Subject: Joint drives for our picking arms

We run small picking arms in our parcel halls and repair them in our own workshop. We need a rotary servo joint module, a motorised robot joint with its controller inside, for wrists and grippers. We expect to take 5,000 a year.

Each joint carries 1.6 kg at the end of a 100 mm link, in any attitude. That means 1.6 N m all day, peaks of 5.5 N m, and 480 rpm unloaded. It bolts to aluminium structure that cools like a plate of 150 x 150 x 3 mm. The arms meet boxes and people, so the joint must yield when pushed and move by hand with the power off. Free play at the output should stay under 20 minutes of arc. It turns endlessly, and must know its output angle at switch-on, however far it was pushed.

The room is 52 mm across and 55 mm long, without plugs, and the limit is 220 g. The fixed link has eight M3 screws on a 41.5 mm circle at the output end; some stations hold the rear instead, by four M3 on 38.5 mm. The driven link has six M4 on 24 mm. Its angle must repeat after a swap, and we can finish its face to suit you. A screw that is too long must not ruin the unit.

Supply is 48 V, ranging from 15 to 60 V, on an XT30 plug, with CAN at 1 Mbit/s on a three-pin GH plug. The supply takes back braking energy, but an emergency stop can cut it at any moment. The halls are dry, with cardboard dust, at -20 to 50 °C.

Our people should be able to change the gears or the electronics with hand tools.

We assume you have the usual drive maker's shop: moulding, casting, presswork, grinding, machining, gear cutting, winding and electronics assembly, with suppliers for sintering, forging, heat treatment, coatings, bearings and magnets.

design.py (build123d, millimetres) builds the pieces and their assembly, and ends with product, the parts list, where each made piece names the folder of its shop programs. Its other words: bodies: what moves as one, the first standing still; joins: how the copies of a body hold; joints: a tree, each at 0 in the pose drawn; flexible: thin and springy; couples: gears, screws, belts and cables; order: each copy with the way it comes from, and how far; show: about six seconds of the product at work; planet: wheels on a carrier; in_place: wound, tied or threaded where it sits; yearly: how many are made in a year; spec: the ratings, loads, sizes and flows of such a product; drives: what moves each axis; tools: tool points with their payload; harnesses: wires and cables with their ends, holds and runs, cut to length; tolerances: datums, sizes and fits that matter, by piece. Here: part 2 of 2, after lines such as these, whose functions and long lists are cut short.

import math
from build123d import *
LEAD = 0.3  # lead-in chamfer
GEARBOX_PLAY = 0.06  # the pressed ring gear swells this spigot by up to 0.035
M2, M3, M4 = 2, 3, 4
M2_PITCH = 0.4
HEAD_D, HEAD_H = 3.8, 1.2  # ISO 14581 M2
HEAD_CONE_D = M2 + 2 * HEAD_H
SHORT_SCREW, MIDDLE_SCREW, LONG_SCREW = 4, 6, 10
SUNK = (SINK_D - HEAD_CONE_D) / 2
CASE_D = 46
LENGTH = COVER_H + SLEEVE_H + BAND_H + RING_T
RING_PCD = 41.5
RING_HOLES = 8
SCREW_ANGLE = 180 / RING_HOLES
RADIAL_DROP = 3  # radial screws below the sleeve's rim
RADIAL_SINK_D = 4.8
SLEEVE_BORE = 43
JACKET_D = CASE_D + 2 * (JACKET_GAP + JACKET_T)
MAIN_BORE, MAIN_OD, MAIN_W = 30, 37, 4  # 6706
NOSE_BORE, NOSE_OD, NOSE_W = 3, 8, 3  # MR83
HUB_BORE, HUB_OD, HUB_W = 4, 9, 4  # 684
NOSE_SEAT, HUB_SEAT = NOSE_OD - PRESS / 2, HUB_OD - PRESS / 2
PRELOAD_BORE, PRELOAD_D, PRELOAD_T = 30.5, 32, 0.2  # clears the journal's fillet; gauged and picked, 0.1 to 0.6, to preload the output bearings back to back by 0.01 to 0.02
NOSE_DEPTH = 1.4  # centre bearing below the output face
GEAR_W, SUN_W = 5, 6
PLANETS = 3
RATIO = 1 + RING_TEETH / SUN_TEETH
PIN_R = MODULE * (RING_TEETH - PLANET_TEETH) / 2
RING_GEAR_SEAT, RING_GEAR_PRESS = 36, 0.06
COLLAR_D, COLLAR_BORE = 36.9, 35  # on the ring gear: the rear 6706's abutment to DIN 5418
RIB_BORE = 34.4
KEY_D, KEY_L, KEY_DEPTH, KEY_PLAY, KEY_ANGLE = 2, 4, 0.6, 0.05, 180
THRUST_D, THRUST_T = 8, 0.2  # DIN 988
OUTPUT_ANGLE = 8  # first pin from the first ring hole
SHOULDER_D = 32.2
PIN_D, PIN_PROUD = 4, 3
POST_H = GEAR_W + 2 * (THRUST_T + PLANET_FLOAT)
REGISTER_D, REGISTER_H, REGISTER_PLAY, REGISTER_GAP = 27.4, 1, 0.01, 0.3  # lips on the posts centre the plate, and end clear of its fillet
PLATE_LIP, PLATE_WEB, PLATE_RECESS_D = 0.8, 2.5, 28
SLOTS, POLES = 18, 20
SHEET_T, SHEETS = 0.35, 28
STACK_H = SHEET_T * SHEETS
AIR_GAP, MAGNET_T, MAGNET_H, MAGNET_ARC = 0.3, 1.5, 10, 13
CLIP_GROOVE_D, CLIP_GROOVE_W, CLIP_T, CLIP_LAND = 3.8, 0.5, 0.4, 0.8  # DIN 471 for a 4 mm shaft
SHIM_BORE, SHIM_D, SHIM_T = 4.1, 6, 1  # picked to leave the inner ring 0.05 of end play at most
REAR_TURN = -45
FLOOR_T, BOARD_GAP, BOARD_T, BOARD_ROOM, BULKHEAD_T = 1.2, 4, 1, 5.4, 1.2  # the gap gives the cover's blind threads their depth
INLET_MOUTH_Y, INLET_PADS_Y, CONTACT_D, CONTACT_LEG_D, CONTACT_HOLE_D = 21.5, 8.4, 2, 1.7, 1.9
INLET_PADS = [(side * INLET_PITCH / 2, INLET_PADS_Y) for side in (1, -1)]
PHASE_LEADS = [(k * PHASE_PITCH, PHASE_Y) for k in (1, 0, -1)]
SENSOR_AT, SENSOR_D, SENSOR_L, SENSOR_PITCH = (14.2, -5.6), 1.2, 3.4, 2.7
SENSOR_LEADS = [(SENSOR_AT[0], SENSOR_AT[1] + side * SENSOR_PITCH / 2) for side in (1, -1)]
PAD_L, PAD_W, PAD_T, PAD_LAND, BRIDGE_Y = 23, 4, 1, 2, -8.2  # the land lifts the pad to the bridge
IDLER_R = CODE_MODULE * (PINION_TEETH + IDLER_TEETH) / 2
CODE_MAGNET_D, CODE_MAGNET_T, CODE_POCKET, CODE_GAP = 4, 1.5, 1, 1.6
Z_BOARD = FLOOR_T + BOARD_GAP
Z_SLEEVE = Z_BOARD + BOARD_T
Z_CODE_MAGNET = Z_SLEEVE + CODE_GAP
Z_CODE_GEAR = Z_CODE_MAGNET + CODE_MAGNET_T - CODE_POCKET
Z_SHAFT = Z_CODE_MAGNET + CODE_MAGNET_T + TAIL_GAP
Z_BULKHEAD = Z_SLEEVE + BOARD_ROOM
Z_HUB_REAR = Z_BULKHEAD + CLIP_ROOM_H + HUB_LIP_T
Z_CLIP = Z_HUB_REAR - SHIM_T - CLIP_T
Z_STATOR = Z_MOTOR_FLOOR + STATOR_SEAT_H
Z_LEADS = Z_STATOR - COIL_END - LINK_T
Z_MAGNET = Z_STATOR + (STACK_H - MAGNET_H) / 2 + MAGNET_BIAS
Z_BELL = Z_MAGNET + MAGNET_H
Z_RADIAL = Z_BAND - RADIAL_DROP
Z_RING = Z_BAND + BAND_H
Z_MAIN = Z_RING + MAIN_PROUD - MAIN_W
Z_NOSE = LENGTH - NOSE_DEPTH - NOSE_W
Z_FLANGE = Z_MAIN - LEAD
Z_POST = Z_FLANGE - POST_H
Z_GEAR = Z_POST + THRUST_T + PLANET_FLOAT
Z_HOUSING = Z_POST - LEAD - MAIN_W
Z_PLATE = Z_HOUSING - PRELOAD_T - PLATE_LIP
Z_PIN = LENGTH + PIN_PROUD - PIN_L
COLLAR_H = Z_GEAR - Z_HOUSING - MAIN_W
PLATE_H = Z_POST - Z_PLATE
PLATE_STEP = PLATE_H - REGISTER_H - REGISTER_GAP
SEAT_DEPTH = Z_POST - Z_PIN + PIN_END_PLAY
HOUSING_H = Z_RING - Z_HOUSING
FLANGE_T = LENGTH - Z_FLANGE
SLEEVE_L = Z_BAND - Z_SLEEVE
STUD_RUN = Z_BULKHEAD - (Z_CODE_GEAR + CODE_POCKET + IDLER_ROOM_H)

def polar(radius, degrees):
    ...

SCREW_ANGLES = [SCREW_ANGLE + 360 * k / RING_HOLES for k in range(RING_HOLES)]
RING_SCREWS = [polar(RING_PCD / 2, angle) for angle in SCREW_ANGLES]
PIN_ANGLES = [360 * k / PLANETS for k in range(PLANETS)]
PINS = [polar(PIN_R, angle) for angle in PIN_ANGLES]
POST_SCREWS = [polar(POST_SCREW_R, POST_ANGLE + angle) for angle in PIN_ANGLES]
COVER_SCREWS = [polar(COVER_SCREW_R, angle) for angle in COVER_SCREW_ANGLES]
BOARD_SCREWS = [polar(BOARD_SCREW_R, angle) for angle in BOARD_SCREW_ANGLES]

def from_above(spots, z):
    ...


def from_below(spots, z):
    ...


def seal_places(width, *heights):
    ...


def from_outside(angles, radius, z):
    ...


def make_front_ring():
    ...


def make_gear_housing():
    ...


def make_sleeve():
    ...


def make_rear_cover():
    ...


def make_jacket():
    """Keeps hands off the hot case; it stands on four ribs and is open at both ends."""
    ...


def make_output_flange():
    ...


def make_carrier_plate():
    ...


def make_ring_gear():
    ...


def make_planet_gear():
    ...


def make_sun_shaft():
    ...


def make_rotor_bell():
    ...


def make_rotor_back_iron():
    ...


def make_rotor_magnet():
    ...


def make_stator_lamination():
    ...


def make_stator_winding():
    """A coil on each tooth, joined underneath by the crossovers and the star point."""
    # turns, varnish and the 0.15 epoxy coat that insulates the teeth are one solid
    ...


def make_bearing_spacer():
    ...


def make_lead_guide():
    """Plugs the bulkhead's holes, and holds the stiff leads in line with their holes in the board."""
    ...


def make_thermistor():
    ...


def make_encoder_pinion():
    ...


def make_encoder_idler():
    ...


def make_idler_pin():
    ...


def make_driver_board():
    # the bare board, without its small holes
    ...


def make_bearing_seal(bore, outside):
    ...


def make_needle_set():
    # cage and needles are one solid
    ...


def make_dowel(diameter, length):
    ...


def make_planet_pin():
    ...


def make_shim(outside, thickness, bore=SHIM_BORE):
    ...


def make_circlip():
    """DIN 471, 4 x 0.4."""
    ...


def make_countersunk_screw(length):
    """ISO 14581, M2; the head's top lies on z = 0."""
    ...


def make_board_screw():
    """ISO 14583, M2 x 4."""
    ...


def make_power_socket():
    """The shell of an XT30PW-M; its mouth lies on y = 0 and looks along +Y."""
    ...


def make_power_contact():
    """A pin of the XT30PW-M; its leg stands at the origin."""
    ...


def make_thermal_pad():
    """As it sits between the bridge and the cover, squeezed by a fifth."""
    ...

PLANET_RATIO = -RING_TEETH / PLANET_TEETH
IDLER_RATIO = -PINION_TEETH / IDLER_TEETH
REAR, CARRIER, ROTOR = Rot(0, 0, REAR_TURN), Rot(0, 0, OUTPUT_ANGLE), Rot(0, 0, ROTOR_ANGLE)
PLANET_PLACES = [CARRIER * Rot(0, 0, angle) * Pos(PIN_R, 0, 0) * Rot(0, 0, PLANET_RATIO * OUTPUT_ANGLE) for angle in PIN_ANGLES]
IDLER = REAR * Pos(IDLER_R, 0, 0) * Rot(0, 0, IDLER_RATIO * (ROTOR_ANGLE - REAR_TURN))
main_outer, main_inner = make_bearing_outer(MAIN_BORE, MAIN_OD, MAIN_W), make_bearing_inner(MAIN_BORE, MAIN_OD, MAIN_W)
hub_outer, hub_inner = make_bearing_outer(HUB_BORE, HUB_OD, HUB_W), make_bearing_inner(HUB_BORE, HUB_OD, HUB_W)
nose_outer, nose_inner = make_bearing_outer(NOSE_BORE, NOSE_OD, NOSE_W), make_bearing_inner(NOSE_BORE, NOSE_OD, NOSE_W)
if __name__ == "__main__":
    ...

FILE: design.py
    planet, needles, pin, washer = make_planet_gear(), make_needle_set(), make_planet_pin(), make_shim(THRUST_D, THRUST_T)
    lamination, magnet, shim, code_magnet = make_stator_lamination(), make_rotor_magnet(), make_shim(SHIM_D, SHIM_T), make_dowel(CODE_MAGNET_D, CODE_MAGNET_T)
    short_screw, middle_screw, long_screw = (make_countersunk_screw(length) for length in (SHORT_SCREW, MIDDLE_SCREW, LONG_SCREW))
    main_seal, hub_seal, nose_seal = make_bearing_seal(MAIN_BORE, MAIN_OD), make_bearing_seal(HUB_BORE, HUB_OD), make_bearing_seal(NOSE_BORE, NOSE_OD)
    board_screw, contact = make_board_screw(), make_power_contact()
    assembly = Compound(children=[
        REAR * Pos(0, 0, Z_SLEEVE) * make_sleeve(),  # Sleeve-1
        REAR * make_rear_cover(),  # Rear cover-1
        REAR * make_jacket(),  # Jacket-1
        Pos(0, 0, Z_HOUSING) * make_gear_housing(),  # Gear housing-1
        Pos(0, 0, Z_RING) * make_front_ring(),  # Front ring-1
        *[place * middle_screw for place in from_above(RING_SCREWS, LENGTH - SUNK)],  # Ring screw
        *[place * short_screw for place in from_outside(SCREW_ANGLES, (CASE_D - RADIAL_SINK_D + HEAD_CONE_D) / 2, Z_RADIAL)],  # Radial screw
        *[REAR * place * long_screw for place in from_below(COVER_SCREWS, SUNK)],  # Cover screw
        Pos(0, 0, Z_GEAR) * make_ring_gear(),  # Ring gear-1
        from_outside([KEY_ANGLE], RING_GEAR_SEAT / 2 - KEY_DEPTH + KEY_PLAY, Z_RADIAL)[0] * make_dowel(KEY_D, KEY_L),  # Key pin-1
        *[Pos(0, 0, z) * main_outer for z in (Z_MAIN, Z_HOUSING)],  # Output bearing outer ring
        *[Pos(0, 0, z) * main_inner for z in (Z_MAIN, Z_HOUSING)],  # Output bearing inner ring
        *[place * main_seal for place in seal_places(MAIN_W, Z_MAIN, Z_HOUSING)],  # Output bearing seal
        CARRIER * Pos(0, 0, Z_FLANGE) * make_output_flange(),  # Output flange-1
        CARRIER * Pos(0, 0, Z_PLATE) * make_carrier_plate(),  # Carrier plate-1
        Pos(0, 0, Z_PLATE + PLATE_LIP) * make_shim(PRELOAD_D, PRELOAD_T, PRELOAD_BORE),  # Preload shim-1
        *[CARRIER * place * middle_screw for place in from_below(POST_SCREWS, Z_POST - PLATE_WEB + SUNK)],  # Carrier screw
        *[CARRIER * place * pin for place in from_above(PINS, Z_PIN)],  # Planet pin
        *[CARRIER * place * washer for z in (Z_FLANGE - THRUST_T, Z_POST) for place in from_above(PINS, z)],  # Thrust washer
        *[Pos(0, 0, Z_GEAR + GEAR_W / 2) * place * needles for place in PLANET_PLACES],  # Needle bearing
        *[Pos(0, 0, Z_GEAR) * place * planet for place in PLANET_PLACES],  # Planet gear
        Pos(0, 0, Z_NOSE) * nose_outer,  # Centre bearing outer ring-1
        Pos(0, 0, Z_NOSE) * nose_inner,  # Centre bearing inner ring-1
        *[place * nose_seal for place in seal_places(NOSE_W, Z_NOSE)],  # Centre bearing seal
        ROTOR * Pos(0, 0, Z_SHAFT) * make_sun_shaft(),  # Sun shaft-1
        ROTOR * Pos(0, 0, Z_BELL) * make_rotor_bell(),  # Rotor bell-1
        ROTOR * Pos(0, 0, Z_MAGNET) * make_rotor_back_iron(),  # Rotor back iron-1
        *[ROTOR * Pos(0, 0, Z_MAGNET) * Rot(0, 0, 360 * k / POLES - MAGNET_ARC / 2) * magnet for k in range(POLES)],  # Rotor magnet
        *[REAR * Pos(0, 0, Z_STATOR + k * SHEET_T) * lamination for k in range(SHEETS)],  # Stator lamination
        REAR * Pos(0, 0, Z_STATOR) * make_stator_winding(),  # Stator winding-1
        REAR * Pos(*SENSOR_AT, Z_LEADS - SENSOR_D) * make_thermistor(),  # Thermistor-1
        REAR * Pos(0, 0, Z_BULKHEAD) * make_lead_guide(),  # Lead guide-1
        Pos(0, 0, Z_HUB_REAR) * hub_outer,  # Rotor bearing outer ring-1
        Pos(0, 0, Z_HUB_REAR) * hub_inner,  # Rotor bearing inner ring-1
        *[place * hub_seal for place in seal_places(HUB_W, Z_HUB_REAR)],  # Rotor bearing seal
        Pos(0, 0, Z_HUB_REAR + HUB_W) * make_bearing_spacer(),  # Bearing spacer-1
        Pos(0, 0, Z_CLIP + CLIP_T) * shim,  # Rotor shim-1
        Pos(0, 0, Z_CLIP) * make_circlip(),  # Circlip-1
        ROTOR * Pos(0, 0, Z_CODE_GEAR) * make_encoder_pinion(),  # Encoder pinion-1
        IDLER * Pos(0, 0, Z_CODE_GEAR) * make_encoder_idler(),  # Encoder idler gear-1
        IDLER * Pos(0, 0, Z_BULKHEAD) * make_idler_pin(),  # Idler pin-1
        *[place * Pos(0, 0, Z_CODE_MAGNET) * code_magnet for place in (ROTOR, IDLER)],  # Encoder magnet
        REAR * Pos(0, 0, Z_BOARD) * make_driver_board(),  # Driver board-1
        *[REAR * place * board_screw for place in from_below(BOARD_SCREWS, Z_BOARD)],  # Board screw
        REAR * Pos(0, INLET_MOUTH_Y, Z_SLEEVE) * make_power_socket(),  # Power socket-1
        *[REAR * place * contact for place in from_above(INLET_PADS, Z_SLEEVE)],  # Power socket contact
        REAR * Pos(0, BRIDGE_Y, FLOOR_T + PAD_LAND) * make_thermal_pad(),  # Thermal pad-1
    ])


# ---------------------------------------------------------------- product
def copies(name, count, first=1):
    return [f"{name}-{k}" for k in range(first, first + count)]


def bearing(name, number=1):
    return [f"{name} bearing outer ring-{number}", f"{name} bearing inner ring-{number}", *copies(f"{name} bearing seal", 2, 2 * number - 1)]


def seal_joins(name, count, how):
    """A bearing's maker sets its seals or shields in the grooves of the outer ring."""
    return [[seal, bearing(name, k)[0], how] for k in range(1, count + 1) for seal in bearing(name, k)[2:]]


def bought_bearing(name, designation, seal, *grams):
    parts = zip(("outer ring", "inner ring", "seal"), ("bearing steel", "bearing steel", seal), grams)
    return {f"{name} bearing {part}": {"bought": designation, "material": material, "finish": material, "grams": mass} for part, material, mass in parts}


def bought_screw(standard, length, head):
    thread = {"male": True, "d": M2, "pitch": M2_PITCH, "from": [0, 0, -head], "to": [0, 0, -length]}
    return {"bought": f"{standard} M2x{length} 10.9, T6, with thread lock", "material": "steel", "finish": "blackened steel", "threads": [thread]}


def hinge(name, on, moves, x=0, y=0, z=Z_GEAR + GEAR_W / 2):
    return {"name": name, "type": "hinge", "on": on, "moves": moves, "at": [x, y, z], "axis": [0, 0, 1]}


def down(*names):
    return {"put": list(names), "from": [0, 0, 1], "travel": 50}


def up(*names):
    return {"put": list(names), "from": [0, 0, -1], "travel": 50}


def inward(name, angle):
    return {"put": [name], "from": [*polar(1, angle), 0], "travel": 10}


def rear_point(x, y, z):
    return list((REAR * Pos(x, y, z)).position)


def lead(name, source, start, pad, length, net, wire, amps):
    """A solid lead that stands through its guide like a pin; the board goes over it, and it is soldered from behind."""
    return {
        "name": name, "after": "Lead guide-1",
        "ends": {"stator": {"on": source, "by": "lead", "at": rear_point(*start), "out": [0, 0, -1]},
                 "pad": {"board": "Driver board-1", "ref": pad, "out": [0, 0, 1], "after": "@driver"}},
        "runs": [["stator", length, "pad"]],
        "wires": [[net, "stator.1", "pad.1", wire, amps]],
    }


RATED_AMPS = 2.4
PHASE_LEAD_L, SENSOR_LEAD_L = 6.2, 5
LAMINATIONS, MAGNETS = copies("Stator lamination", SHEETS), copies("Rotor magnet", POLES)
PLANET_NUMBERS = range(1, PLANETS + 1)
BLACK = "black anodised"
INLET = "DC power inlet socket XT30PW-M, 48 V, 15 A"

product = {
    "name": "Quasi-direct-drive servo joint module (robot joint actuator), 48 V, 5.5 N m",
    "yearly": 5000,
    "pieces": {
        "Sleeve": {"folder": "sleeve", "material": "aluminium 6061-T6", "finish": BLACK},  # its countersinks are cut after anodising, and bright
        "Rear cover": {"folder": "rear_cover", "material": "aluminium 6061-T6", "finish": BLACK},
        "Gear housing": {"folder": "gear_housing", "material": "aluminium 6061-T6", "finish": BLACK},
        "Front ring": {"folder": "front_ring", "material": "aluminium 6061-T6", "finish": "aluminium", "inside": BLACK},  # its rim is black too
        "Jacket": {"folder": "jacket", "material": "PA6", "finish": "black plastic", "flexible": True},
        "Output flange": {"folder": "output_flange", "material": "aluminium 7075-T6", "finish": "aluminium"},
        "Carrier plate": {"folder": "carrier_plate", "material": "aluminium 7075-T6", "finish": "aluminium"},
        "Ring gear": {"folder": "ring_gear", "material": "alloy steel 42CrMo4", "finish": "steel"},
        "Planet gear": {"folder": "planet_gear", "material": "case-hardening steel 16MnCr5", "finish": "steel"},
        "Sun shaft": {"folder": "sun_shaft", "material": "case-hardening steel 16MnCr5", "finish": "ground steel"},
        "Rotor bell": {"folder": "rotor_bell", "material": "aluminium 7075-T6", "finish": "aluminium"},
        "Rotor back iron": {"folder": "rotor_back_iron", "material": "mild steel S235", "finish": "zinc steel"},
        "Stator lamination": {"folder": "stator_lamination", "material": "electrical steel M270-35A", "finish": "steel"},
        "Bearing spacer": {"folder": "bearing_spacer", "material": "aluminium 6061-T6", "finish": "aluminium"},
        "Encoder pinion": {"folder": "encoder_pinion", "material": "PBT-GF30", "finish": "black plastic"},
        "Encoder idler gear": {"folder": "encoder_idler", "material": "PA6", "finish": "white plastic"},
        "Lead guide": {"folder": "lead_guide", "material": "PBT-GF30", "finish": "black plastic"},
        "Idler pin": {"folder": "idler_pin", "material": "stainless steel 303", "finish": "stainless steel"},
        "Driver board": {"folder": "driver_board", "material": "FR4", "finish": "green"},
        "Stator winding": {"bought": "enamelled copper wire 0.35, class 180: three-phase stator winding, 18 coils of 34 turns in star, 48 V, 2.4 A, 11 A peak",
                           "material": "copper", "finish": "copper", "grams": 15},
        "Rotor magnet": {"bought": "arc magnet NdFeB N45SH, R19.3 x R17.8 x 10, 13 degrees, radial", "material": "neodymium", "finish": "nickel", "grams": 0.47},
        "Encoder magnet": {"bought": "encoder magnet NdFeB 4 x 1.5, magnetised across", "material": "neodymium", "finish": "nickel", "grams": 0.14},
        "Thermistor": {"bought": "NTC thermistor bead 10k B3950 with leads", "material": "epoxy", "finish": "black plastic", "grams": 0.02},
        "Power socket": {"bought": INLET, "material": "PA6", "finish": "yellow plastic", "grams": 0.3},
        "Power socket contact": {"bought": INLET, "material": "brass", "finish": "gold", "grams": 0.35},
        "Thermal pad": {"bought": "thermal pad 23 x 4 x 1.27, 3 W/mK, adhesive on one side", "material": "silicone", "finish": "#7fa6c9 plastic", "grams": 0.3},
        **bought_bearing("Output", "thin section ball bearing 6706-2RS C3, 30 x 37 x 4", "black rubber NBR", 3.3, 3.6, 0.1),
        **bought_bearing("Rotor", "ball bearing 684-ZZ, 4 x 9 x 4", "steel", 0.55, 0.4, 0.02),
        **bought_bearing("Centre", "ball bearing MR83-ZZ, 3 x 8 x 3", "steel", 0.36, 0.25, 0.02),
        "Needle bearing": {"bought": "needle roller bearing, cage assembly K 4 x 6 x 5, 10 needles 1 x 3.8, G2", "material": "bearing steel", "finish": "bright steel", "grams": 0.27},
        "Planet pin": {"bought": "hardened dowel pin 4 m6 x 18, steel, ISO 8734", "material": "hardened steel, 60 HRC", "finish": "ground steel", "grams": 1.77},
        "Key pin": {"bought": "ISO2338 2x4"},
        "Thrust washer": {"bought": "shim ring 4 x 8 x 0.2, hardened steel, DIN 988", "material": "spring steel", "finish": "bright steel", "grams": 0.06},
        "Rotor shim": {"bought": "bearing shim 4 x 6 x 1, steel", "material": "steel", "finish": "bright steel", "grams": 0.12},
        "Preload shim": {"bought": "bearing shim 30.5 x 32 x 0.2, steel, graded in steps of 0.01", "material": "spring steel", "finish": "bright steel", "grams": 0.15},
        "Circlip": {"bought": "shaft circlip DIN 471 4 x 0.4, groove 3.8 x 0.5", "material": "spring steel", "finish": "blackened spring steel", "grams": 0.04, "flexible": True},
        "Ring screw": bought_screw("countersunk screw ISO 14581", MIDDLE_SCREW, HEAD_H),
        "Radial screw": bought_screw("countersunk screw ISO 14581", SHORT_SCREW, HEAD_H),
        "Carrier screw": bought_screw("countersunk screw ISO 14581", MIDDLE_SCREW, HEAD_H),
        "Cover screw": bought_screw("countersunk screw ISO 14581", LONG_SCREW, HEAD_H),
        "Board screw": bought_screw("pan head screw ISO 14583", SHORT_SCREW, 0),
    },
    "bodies": {
        "case": ["Sleeve-1"],
        "carrier": ["Output flange-1", "Carrier plate-1", "Preload shim-1", "Centre bearing outer ring-1", *copies("Output bearing inner ring", 2), *copies("Planet pin", PLANETS),
                    *copies("Carrier screw", PLANETS), *copies("Thrust washer", 2 * PLANETS), *copies("Centre bearing seal", 2)],
        "rotor": ["Sun shaft-1", "Rotor bell-1", "Rotor back iron-1", *MAGNETS, "Centre bearing inner ring-1", "Rotor bearing inner ring-1",
                  "Bearing spacer-1", "Rotor shim-1", "Circlip-1", "Encoder pinion-1", "Encoder magnet-1"],
        **{f"planet {k}": [f"Planet gear-{k}", f"Needle bearing-{k}"] for k in PLANET_NUMBERS},  # the needles go round at 0.6 of this speed
        "idler": ["Encoder idler gear-1", "Encoder magnet-2"],
    },
    "joins": [
        ["Ring gear-1", "Gear housing-1", "press"],
        ["Key pin-1", "Gear housing-1", "press"],  # tapped in flush, m6 in H7, and shut in by the sleeve
        # each bearing ring listed here is a light transition fit, pressed in with retaining compound, which holds it when warm
        *[[ring, "Gear housing-1", "press"] for ring in copies("Output bearing outer ring", 2)],
        ["Output bearing inner ring-1", "Output flange-1", "press"],
        ["Output bearing inner ring-2", "Carrier plate-1", "press"],
        ["Centre bearing outer ring-1", "Output flange-1", "press"],
        *[[pin, "Output flange-1", "press"] for pin in copies("Planet pin", PLANETS)],
        ["Rotor bearing outer ring-1", "Sleeve-1", "press"],
        *seal_joins("Output", 2, "press"), *seal_joins("Rotor", 1, "crimp"), *seal_joins("Centre", 1, "crimp"),  # the rubber seals snap in
        ["Sun shaft-1", "Rotor bell-1", "press"],  # on a straight knurl, drawn smooth
        ["Bearing spacer-1", "Sun shaft-1", "glue"],
        ["Rotor back iron-1", "Rotor bell-1", "glue"],
        *[[magnet, "Rotor back iron-1", "glue"] for magnet in MAGNETS],
        *[[lamination, "Sleeve-1", "glue"] for lamination in LAMINATIONS],  # baked into one stack first
        ["Stator winding-1", LAMINATIONS[0], "glue"],  # varnished to the whole stack
        ["Thermistor-1", "Stator winding-1", "glue"],
        ["Lead guide-1", "Sleeve-1", "glue"],
        ["Encoder pinion-1", "Sun shaft-1", "glue"],
        ["Encoder magnet-1", "Encoder pinion-1", "glue"],
        ["Encoder magnet-2", "Encoder idler gear-1", "glue"],
        ["Idler pin-1", "Sleeve-1", "glue"],
        *[[contact, "Driver board-1", "solder"] for contact in copies("Power socket contact", 2)],
        ["Thermal pad-1", "Rear cover-1", "glue"],
        ["Jacket-1", "Rear cover-1", "press"],  # its pips snap in, and it pulls off by hand
    ],
    "joints": [
        hinge("output", "case", "carrier"),
        hinge("rotor", "case", "rotor", z=Z_STATOR + STACK_H / 2),  # the rotor bearing locates the shaft; its nose floats in the centre bearing, which centres the sun in the carrier
        *[hinge(f"planet {k}", "carrier", f"planet {k}", *polar(PIN_R, OUTPUT_ANGLE + angle)) for k, angle in zip(PLANET_NUMBERS, PIN_ANGLES)],
        hinge("idler", "case", "idler", *polar(IDLER_R, REAR_TURN), Z_BULKHEAD - STUD_RUN / 2),
    ],
    "couples": [
        *[{"follows": f"planet {k}", "drive": "output", "ratio": PLANET_RATIO, "between": [f"Planet gear-{k}", "Ring gear-1"], "planet": True} for k in PLANET_NUMBERS],
        {"follows": "rotor", "drive": "output", "ratio": RATIO, "between": ["Sun shaft-1", "Planet gear-1"], "planet": True},
        {"follows": "idler", "drive": "rotor", "ratio": IDLER_RATIO, "between": ["Encoder idler gear-1", "Encoder pinion-1"]},
    ],
    # The rated torque is for a metal mount of 2.5 K/W (aluminium, 150 x 150 x 3): 14 W of loss then bring the case to 76 C and the winding to 100 C in air of 50 C.
    # In free air of 50 C it holds 1 N m. The controller folds the current back from 110 C at the thermistor.
    "drives": [{"joint": "output", "by": ["Stator winding-1", "Rotor back iron-1"], "rated": 1.6, "peak": 5.5, "speed": 2880, "brake": False}],
    "tools": [{"on": "Output flange-1", "at": [0, 0, LENGTH], "payload_kg": 1.6}],  # rated at the end of a 100 mm link
    # +48V: 15 to 60 V from the robot's supply, which has the fuse, through the XT30 inlet J1; 0.7 A at the rated point, held to 7 A by the controller. It feeds the bridge and the limiter.
    # The bus has ceramic capacitors only, about 20 uF at 48 V, and the supply takes the braking energy. If the supply opens, the controller shorts the windings from 63 V;
    # the 1500 W clamp D1 alone takes the rotor's 0.75 J and a lowered payload's 1.6 J, at 78 V for 3 A and 97 V at most. All else on the bus is rated 100 V.
    # VAUX: the bus, held under 57 V by the limiter Q7, 0.05 A, for the gate driver's supply pin (80 V at most) and the converter (68 V at most).
    # +3V3: from the step-down converter U5, 0.12 A, for the controller U1, the encoders and the CAN transceiver U6 at the socket J2.
    # Motor: bridge Q1 to Q6 with gate driver U2, 2.4 A rated and 11 A peak, through the three phase leads at J3 to J5.
    # Encoders: U3 under the rotor's magnet and U4 under the idler's, both on the board; calibration takes out the other magnet's field. Winding thermistor: two leads at J6 and J7.
    # There is no brake, fan or stop button; the robot's emergency stop cuts the 48 V supply.
    "harnesses": [
        *[lead(f"Phase {phase}", "Stator winding-1", (*spot, Z_LEADS), pad, PHASE_LEAD_L, f"PHASE_{phase}", f"AWG22 solid PTFE {colour}", RATED_AMPS)
          for phase, spot, pad, colour in zip("UVW", PHASE_LEADS, ("J3", "J4", "J5"), ("yellow", "red", "black"))],
        *[lead(f"Thermistor {net}", "Thermistor-1", (*spot, Z_LEADS - SENSOR_D), pad, SENSOR_LEAD_L, net, "AWG26 solid PTFE white", 0.001)
          for net, spot, pad in zip(("NTC", "GND"), SENSOR_LEADS, ("J6", "J7"))],
    ],
    "order": [
        {"put": ["Sleeve-1"]},
        {"group": "stator", "steps": [
            {"put": LAMINATIONS[:1]}, *[down(lamination) for lamination in LAMINATIONS[1:]],
            {"put": ["Stator winding-1"], "in_place": "wound"}, up("Thermistor-1")]},
        down("@stator"),
        up("Lead guide-1"), down(*bearing("Rotor")),
        {"group": "rotor", "steps": [
            {"put": ["Rotor bell-1"]}, up("Rotor back iron-1"), up(*MAGNETS), down("Sun shaft-1"), up("Bearing spacer-1")]},
        down("@rotor"),
        up("Rotor shim-1"), up("Circlip-1"),
        {"group": "flange", "steps": [
            {"put": ["Output flange-1"]}, down(*copies("Planet pin", PLANETS)), down(*bearing("Centre")), up(*bearing("Output", 1))]},
        {"group": "plate", "steps": [{"put": ["Carrier plate-1"]}, down("Preload shim-1"), down(*bearing("Output", 2))]},
        *[{"group": f"planet {k}", "steps": [{"put": [f"Planet gear-{k}"]}, down(f"Needle bearing-{k}")]} for k in PLANET_NUMBERS],
        # Before the plate shuts the gear room, teeth and needles get their fill for life: 0.6 g of lithium-soap PAO gear grease, NLGI 2 EP.
        {"group": "gearbox", "steps": [
            {"put": ["Gear housing-1"]}, inward("Key pin-1", KEY_ANGLE), up("Ring gear-1"),
            down("@flange"), down("Front ring-1"), down(*copies("Ring screw", RING_HOLES)),
            up(*copies("Thrust washer", PLANETS)), *[up(f"@planet {k}") for k in PLANET_NUMBERS],
            up(*copies("Thrust washer", PLANETS, PLANETS + 1)), up("@plate"), up(*copies("Carrier screw", PLANETS))]},
        down("@gearbox"),
        *[inward(screw, angle) for screw, angle in zip(copies("Radial screw", RING_HOLES), SCREW_ANGLES)],
        up("Encoder pinion-1"), up("Encoder idler gear-1"), up("Idler pin-1"), up(*copies("Encoder magnet", 2)),
        {"group": "driver", "steps": [{"put": ["Driver board-1"]}, down("Power socket-1", *copies("Power socket contact", 2))]},
        up("@driver"), up(*copies("Board screw", len(BOARD_SCREWS))),
        {"group": "cover", "steps": [{"put": ["Rear cover-1"]}, down("Thermal pad-1")]},
        up("@cover"), up(*copies("Cover screw", len(COVER_SCREWS))),
        up("Jacket-1"),
    ],
    "show": [
        {"move": {"output": 90}, "seconds": 1.2},
        {"move": {"output": -60}, "seconds": 1.5},
        {"move": {"output": 0}, "seconds": 0.8},
        {"move": {"output": 360}, "seconds": 2.5, "steady": True},
    ],
    # The ring gear's interference is over twice the scatter of its fit. Swollen by it, the gearbox's spigot keeps 0.01 to 0.08 of play in the sleeve.
    "tolerances": {
        "Sleeve": {"general": "ISO 2768-fH", "datums": [[(CASE_D + SLEEVE_BORE) / 4, 0, SLEEVE_L], [SLEEVE_BORE / 2, 0, SLEEVE_L - RADIAL_DROP]],
                   "features": [{"at": [SLEEVE_BORE / 2, 0, SLEEVE_L - RADIAL_DROP], "size": "H7"},
                                {"at": [HUB_SEAT / 2, 0, Z_HUB_REAR + HUB_W / 2 - Z_SLEEVE], "size": "H6", "position": 0.02, "ra": 0.8}]},
        "Gear housing": {"general": "ISO 2768-fH", "datums": [[*polar(RING_PCD / 2, SCREW_ANGLE / 2), HOUSING_H], [MAIN_OD / 2, 0, HOUSING_H - 1]],
                         "features": [*[{"at": [MAIN_OD / 2, 0, z], "size": "H7", "position": 0.02, "ra": 0.8} for z in (MAIN_W / 2, HOUSING_H - 1)],
                                      *[{"at": [RIB_BORE / 2 + LEAD, 0, z - Z_HOUSING], "place": 0.02} for z in (Z_GEAR + GEAR_W, Z_MAIN)],
                                      {"at": [RING_GEAR_SEAT / 2, 0, Z_GEAR + GEAR_W / 2 - Z_HOUSING], "size": "JS7"},
                                      {"at": [(SLEEVE_BORE - GEARBOX_PLAY) / 2, 0, Z_RADIAL - Z_HOUSING], "size": "h6", "position": 0.02}]},
        "Ring gear": {"general": "ISO 2768-fH", "datums": [[RIB_BORE / 2, 0, GEAR_W], [(RING_GEAR_SEAT + RING_GEAR_PRESS) / 2, 0, GEAR_W / 2]],
                      "features": [{"at": [(RING_GEAR_SEAT + RING_GEAR_PRESS) / 2, 0, GEAR_W / 2], "size": "js7"},
                                   {"at": [(COLLAR_D + COLLAR_BORE) / 4, 0, -COLLAR_H], "place": 0.02}]},
        "Planet gear": {"general": "ISO 2768-fH", "features": [{"at": [0, 0, GEAR_W / 2], "size": "JS6", "ra": 0.2}]},
        "Output flange": {"general": "ISO 2768-fH", "datums": [[-PIN_R, 0, FLANGE_T], [MAIN_BORE / 2, 0, MAIN_W / 2]],
                          "features": [*[{"at": [*spot, FLANGE_T / 2], "size": "H7", "position": 0.02} for spot in PINS],
                                       {"at": [MAIN_BORE / 2, 0, MAIN_W / 2], "size": "h6", "ra": 0.8},
                                       {"at": [NOSE_SEAT / 2, 0, FLANGE_T - NOSE_DEPTH - NOSE_W / 2], "size": "H6", "position": 0.02, "ra": 0.8},
                                       {"at": [-REGISTER_D / 2, 0, -POST_H - REGISTER_H / 2], "size": "JS6", "position": 0.02},
                                       {"at": [SHOULDER_D / 2 - LEAD, 0, LEAD + MAIN_W], "place": 0.02}, {"at": [LEAD - REGISTER_D / 2, 0, -POST_H], "place": 0.02}]},
        "Carrier plate": {"general": "ISO 2768-fH", "datums": [[0, PIN_R, PLATE_H], [MAIN_BORE / 2, 0, PLATE_H / 2]],
                          "features": [*[{"at": [*spot, PLATE_H - SEAT_DEPTH / 2], "size": "H7"} for spot in PINS],
                                       {"at": [MAIN_BORE / 2, 0, PLATE_H / 2], "size": "h6", "ra": 0.8},
                                       {"at": [REGISTER_D / 2, 0, PLATE_STEP + LEAD], "size": "js6", "position": 0.02},
                                       {"at": [SHOULDER_D / 2 - LEAD, 0, PLATE_LIP], "place": 0.02}]},
        # Flange and plate are a marked pair: screwed up on their register, their pin holes are reamed in line, and a floating reamer then opens the plate's.
        "together": [["Output flange", "Carrier plate"]],
    },
    "spec": {
        "size": [JACKET_D, JACKET_D, LENGTH + PIN_PROUD], "grams": 211, "volts": 48, "watts": 34, "celsius": [-20, 50], "rpm": 3720,
        "mates": [["Output flange-1", "PCD 24"], ["Gear housing-1", "PCD 41.5"], ["Rear cover-1", "PCD 38.5"]],
        "loads": [{"joint": "output", "newton_metres": 5.5}],
    },
}
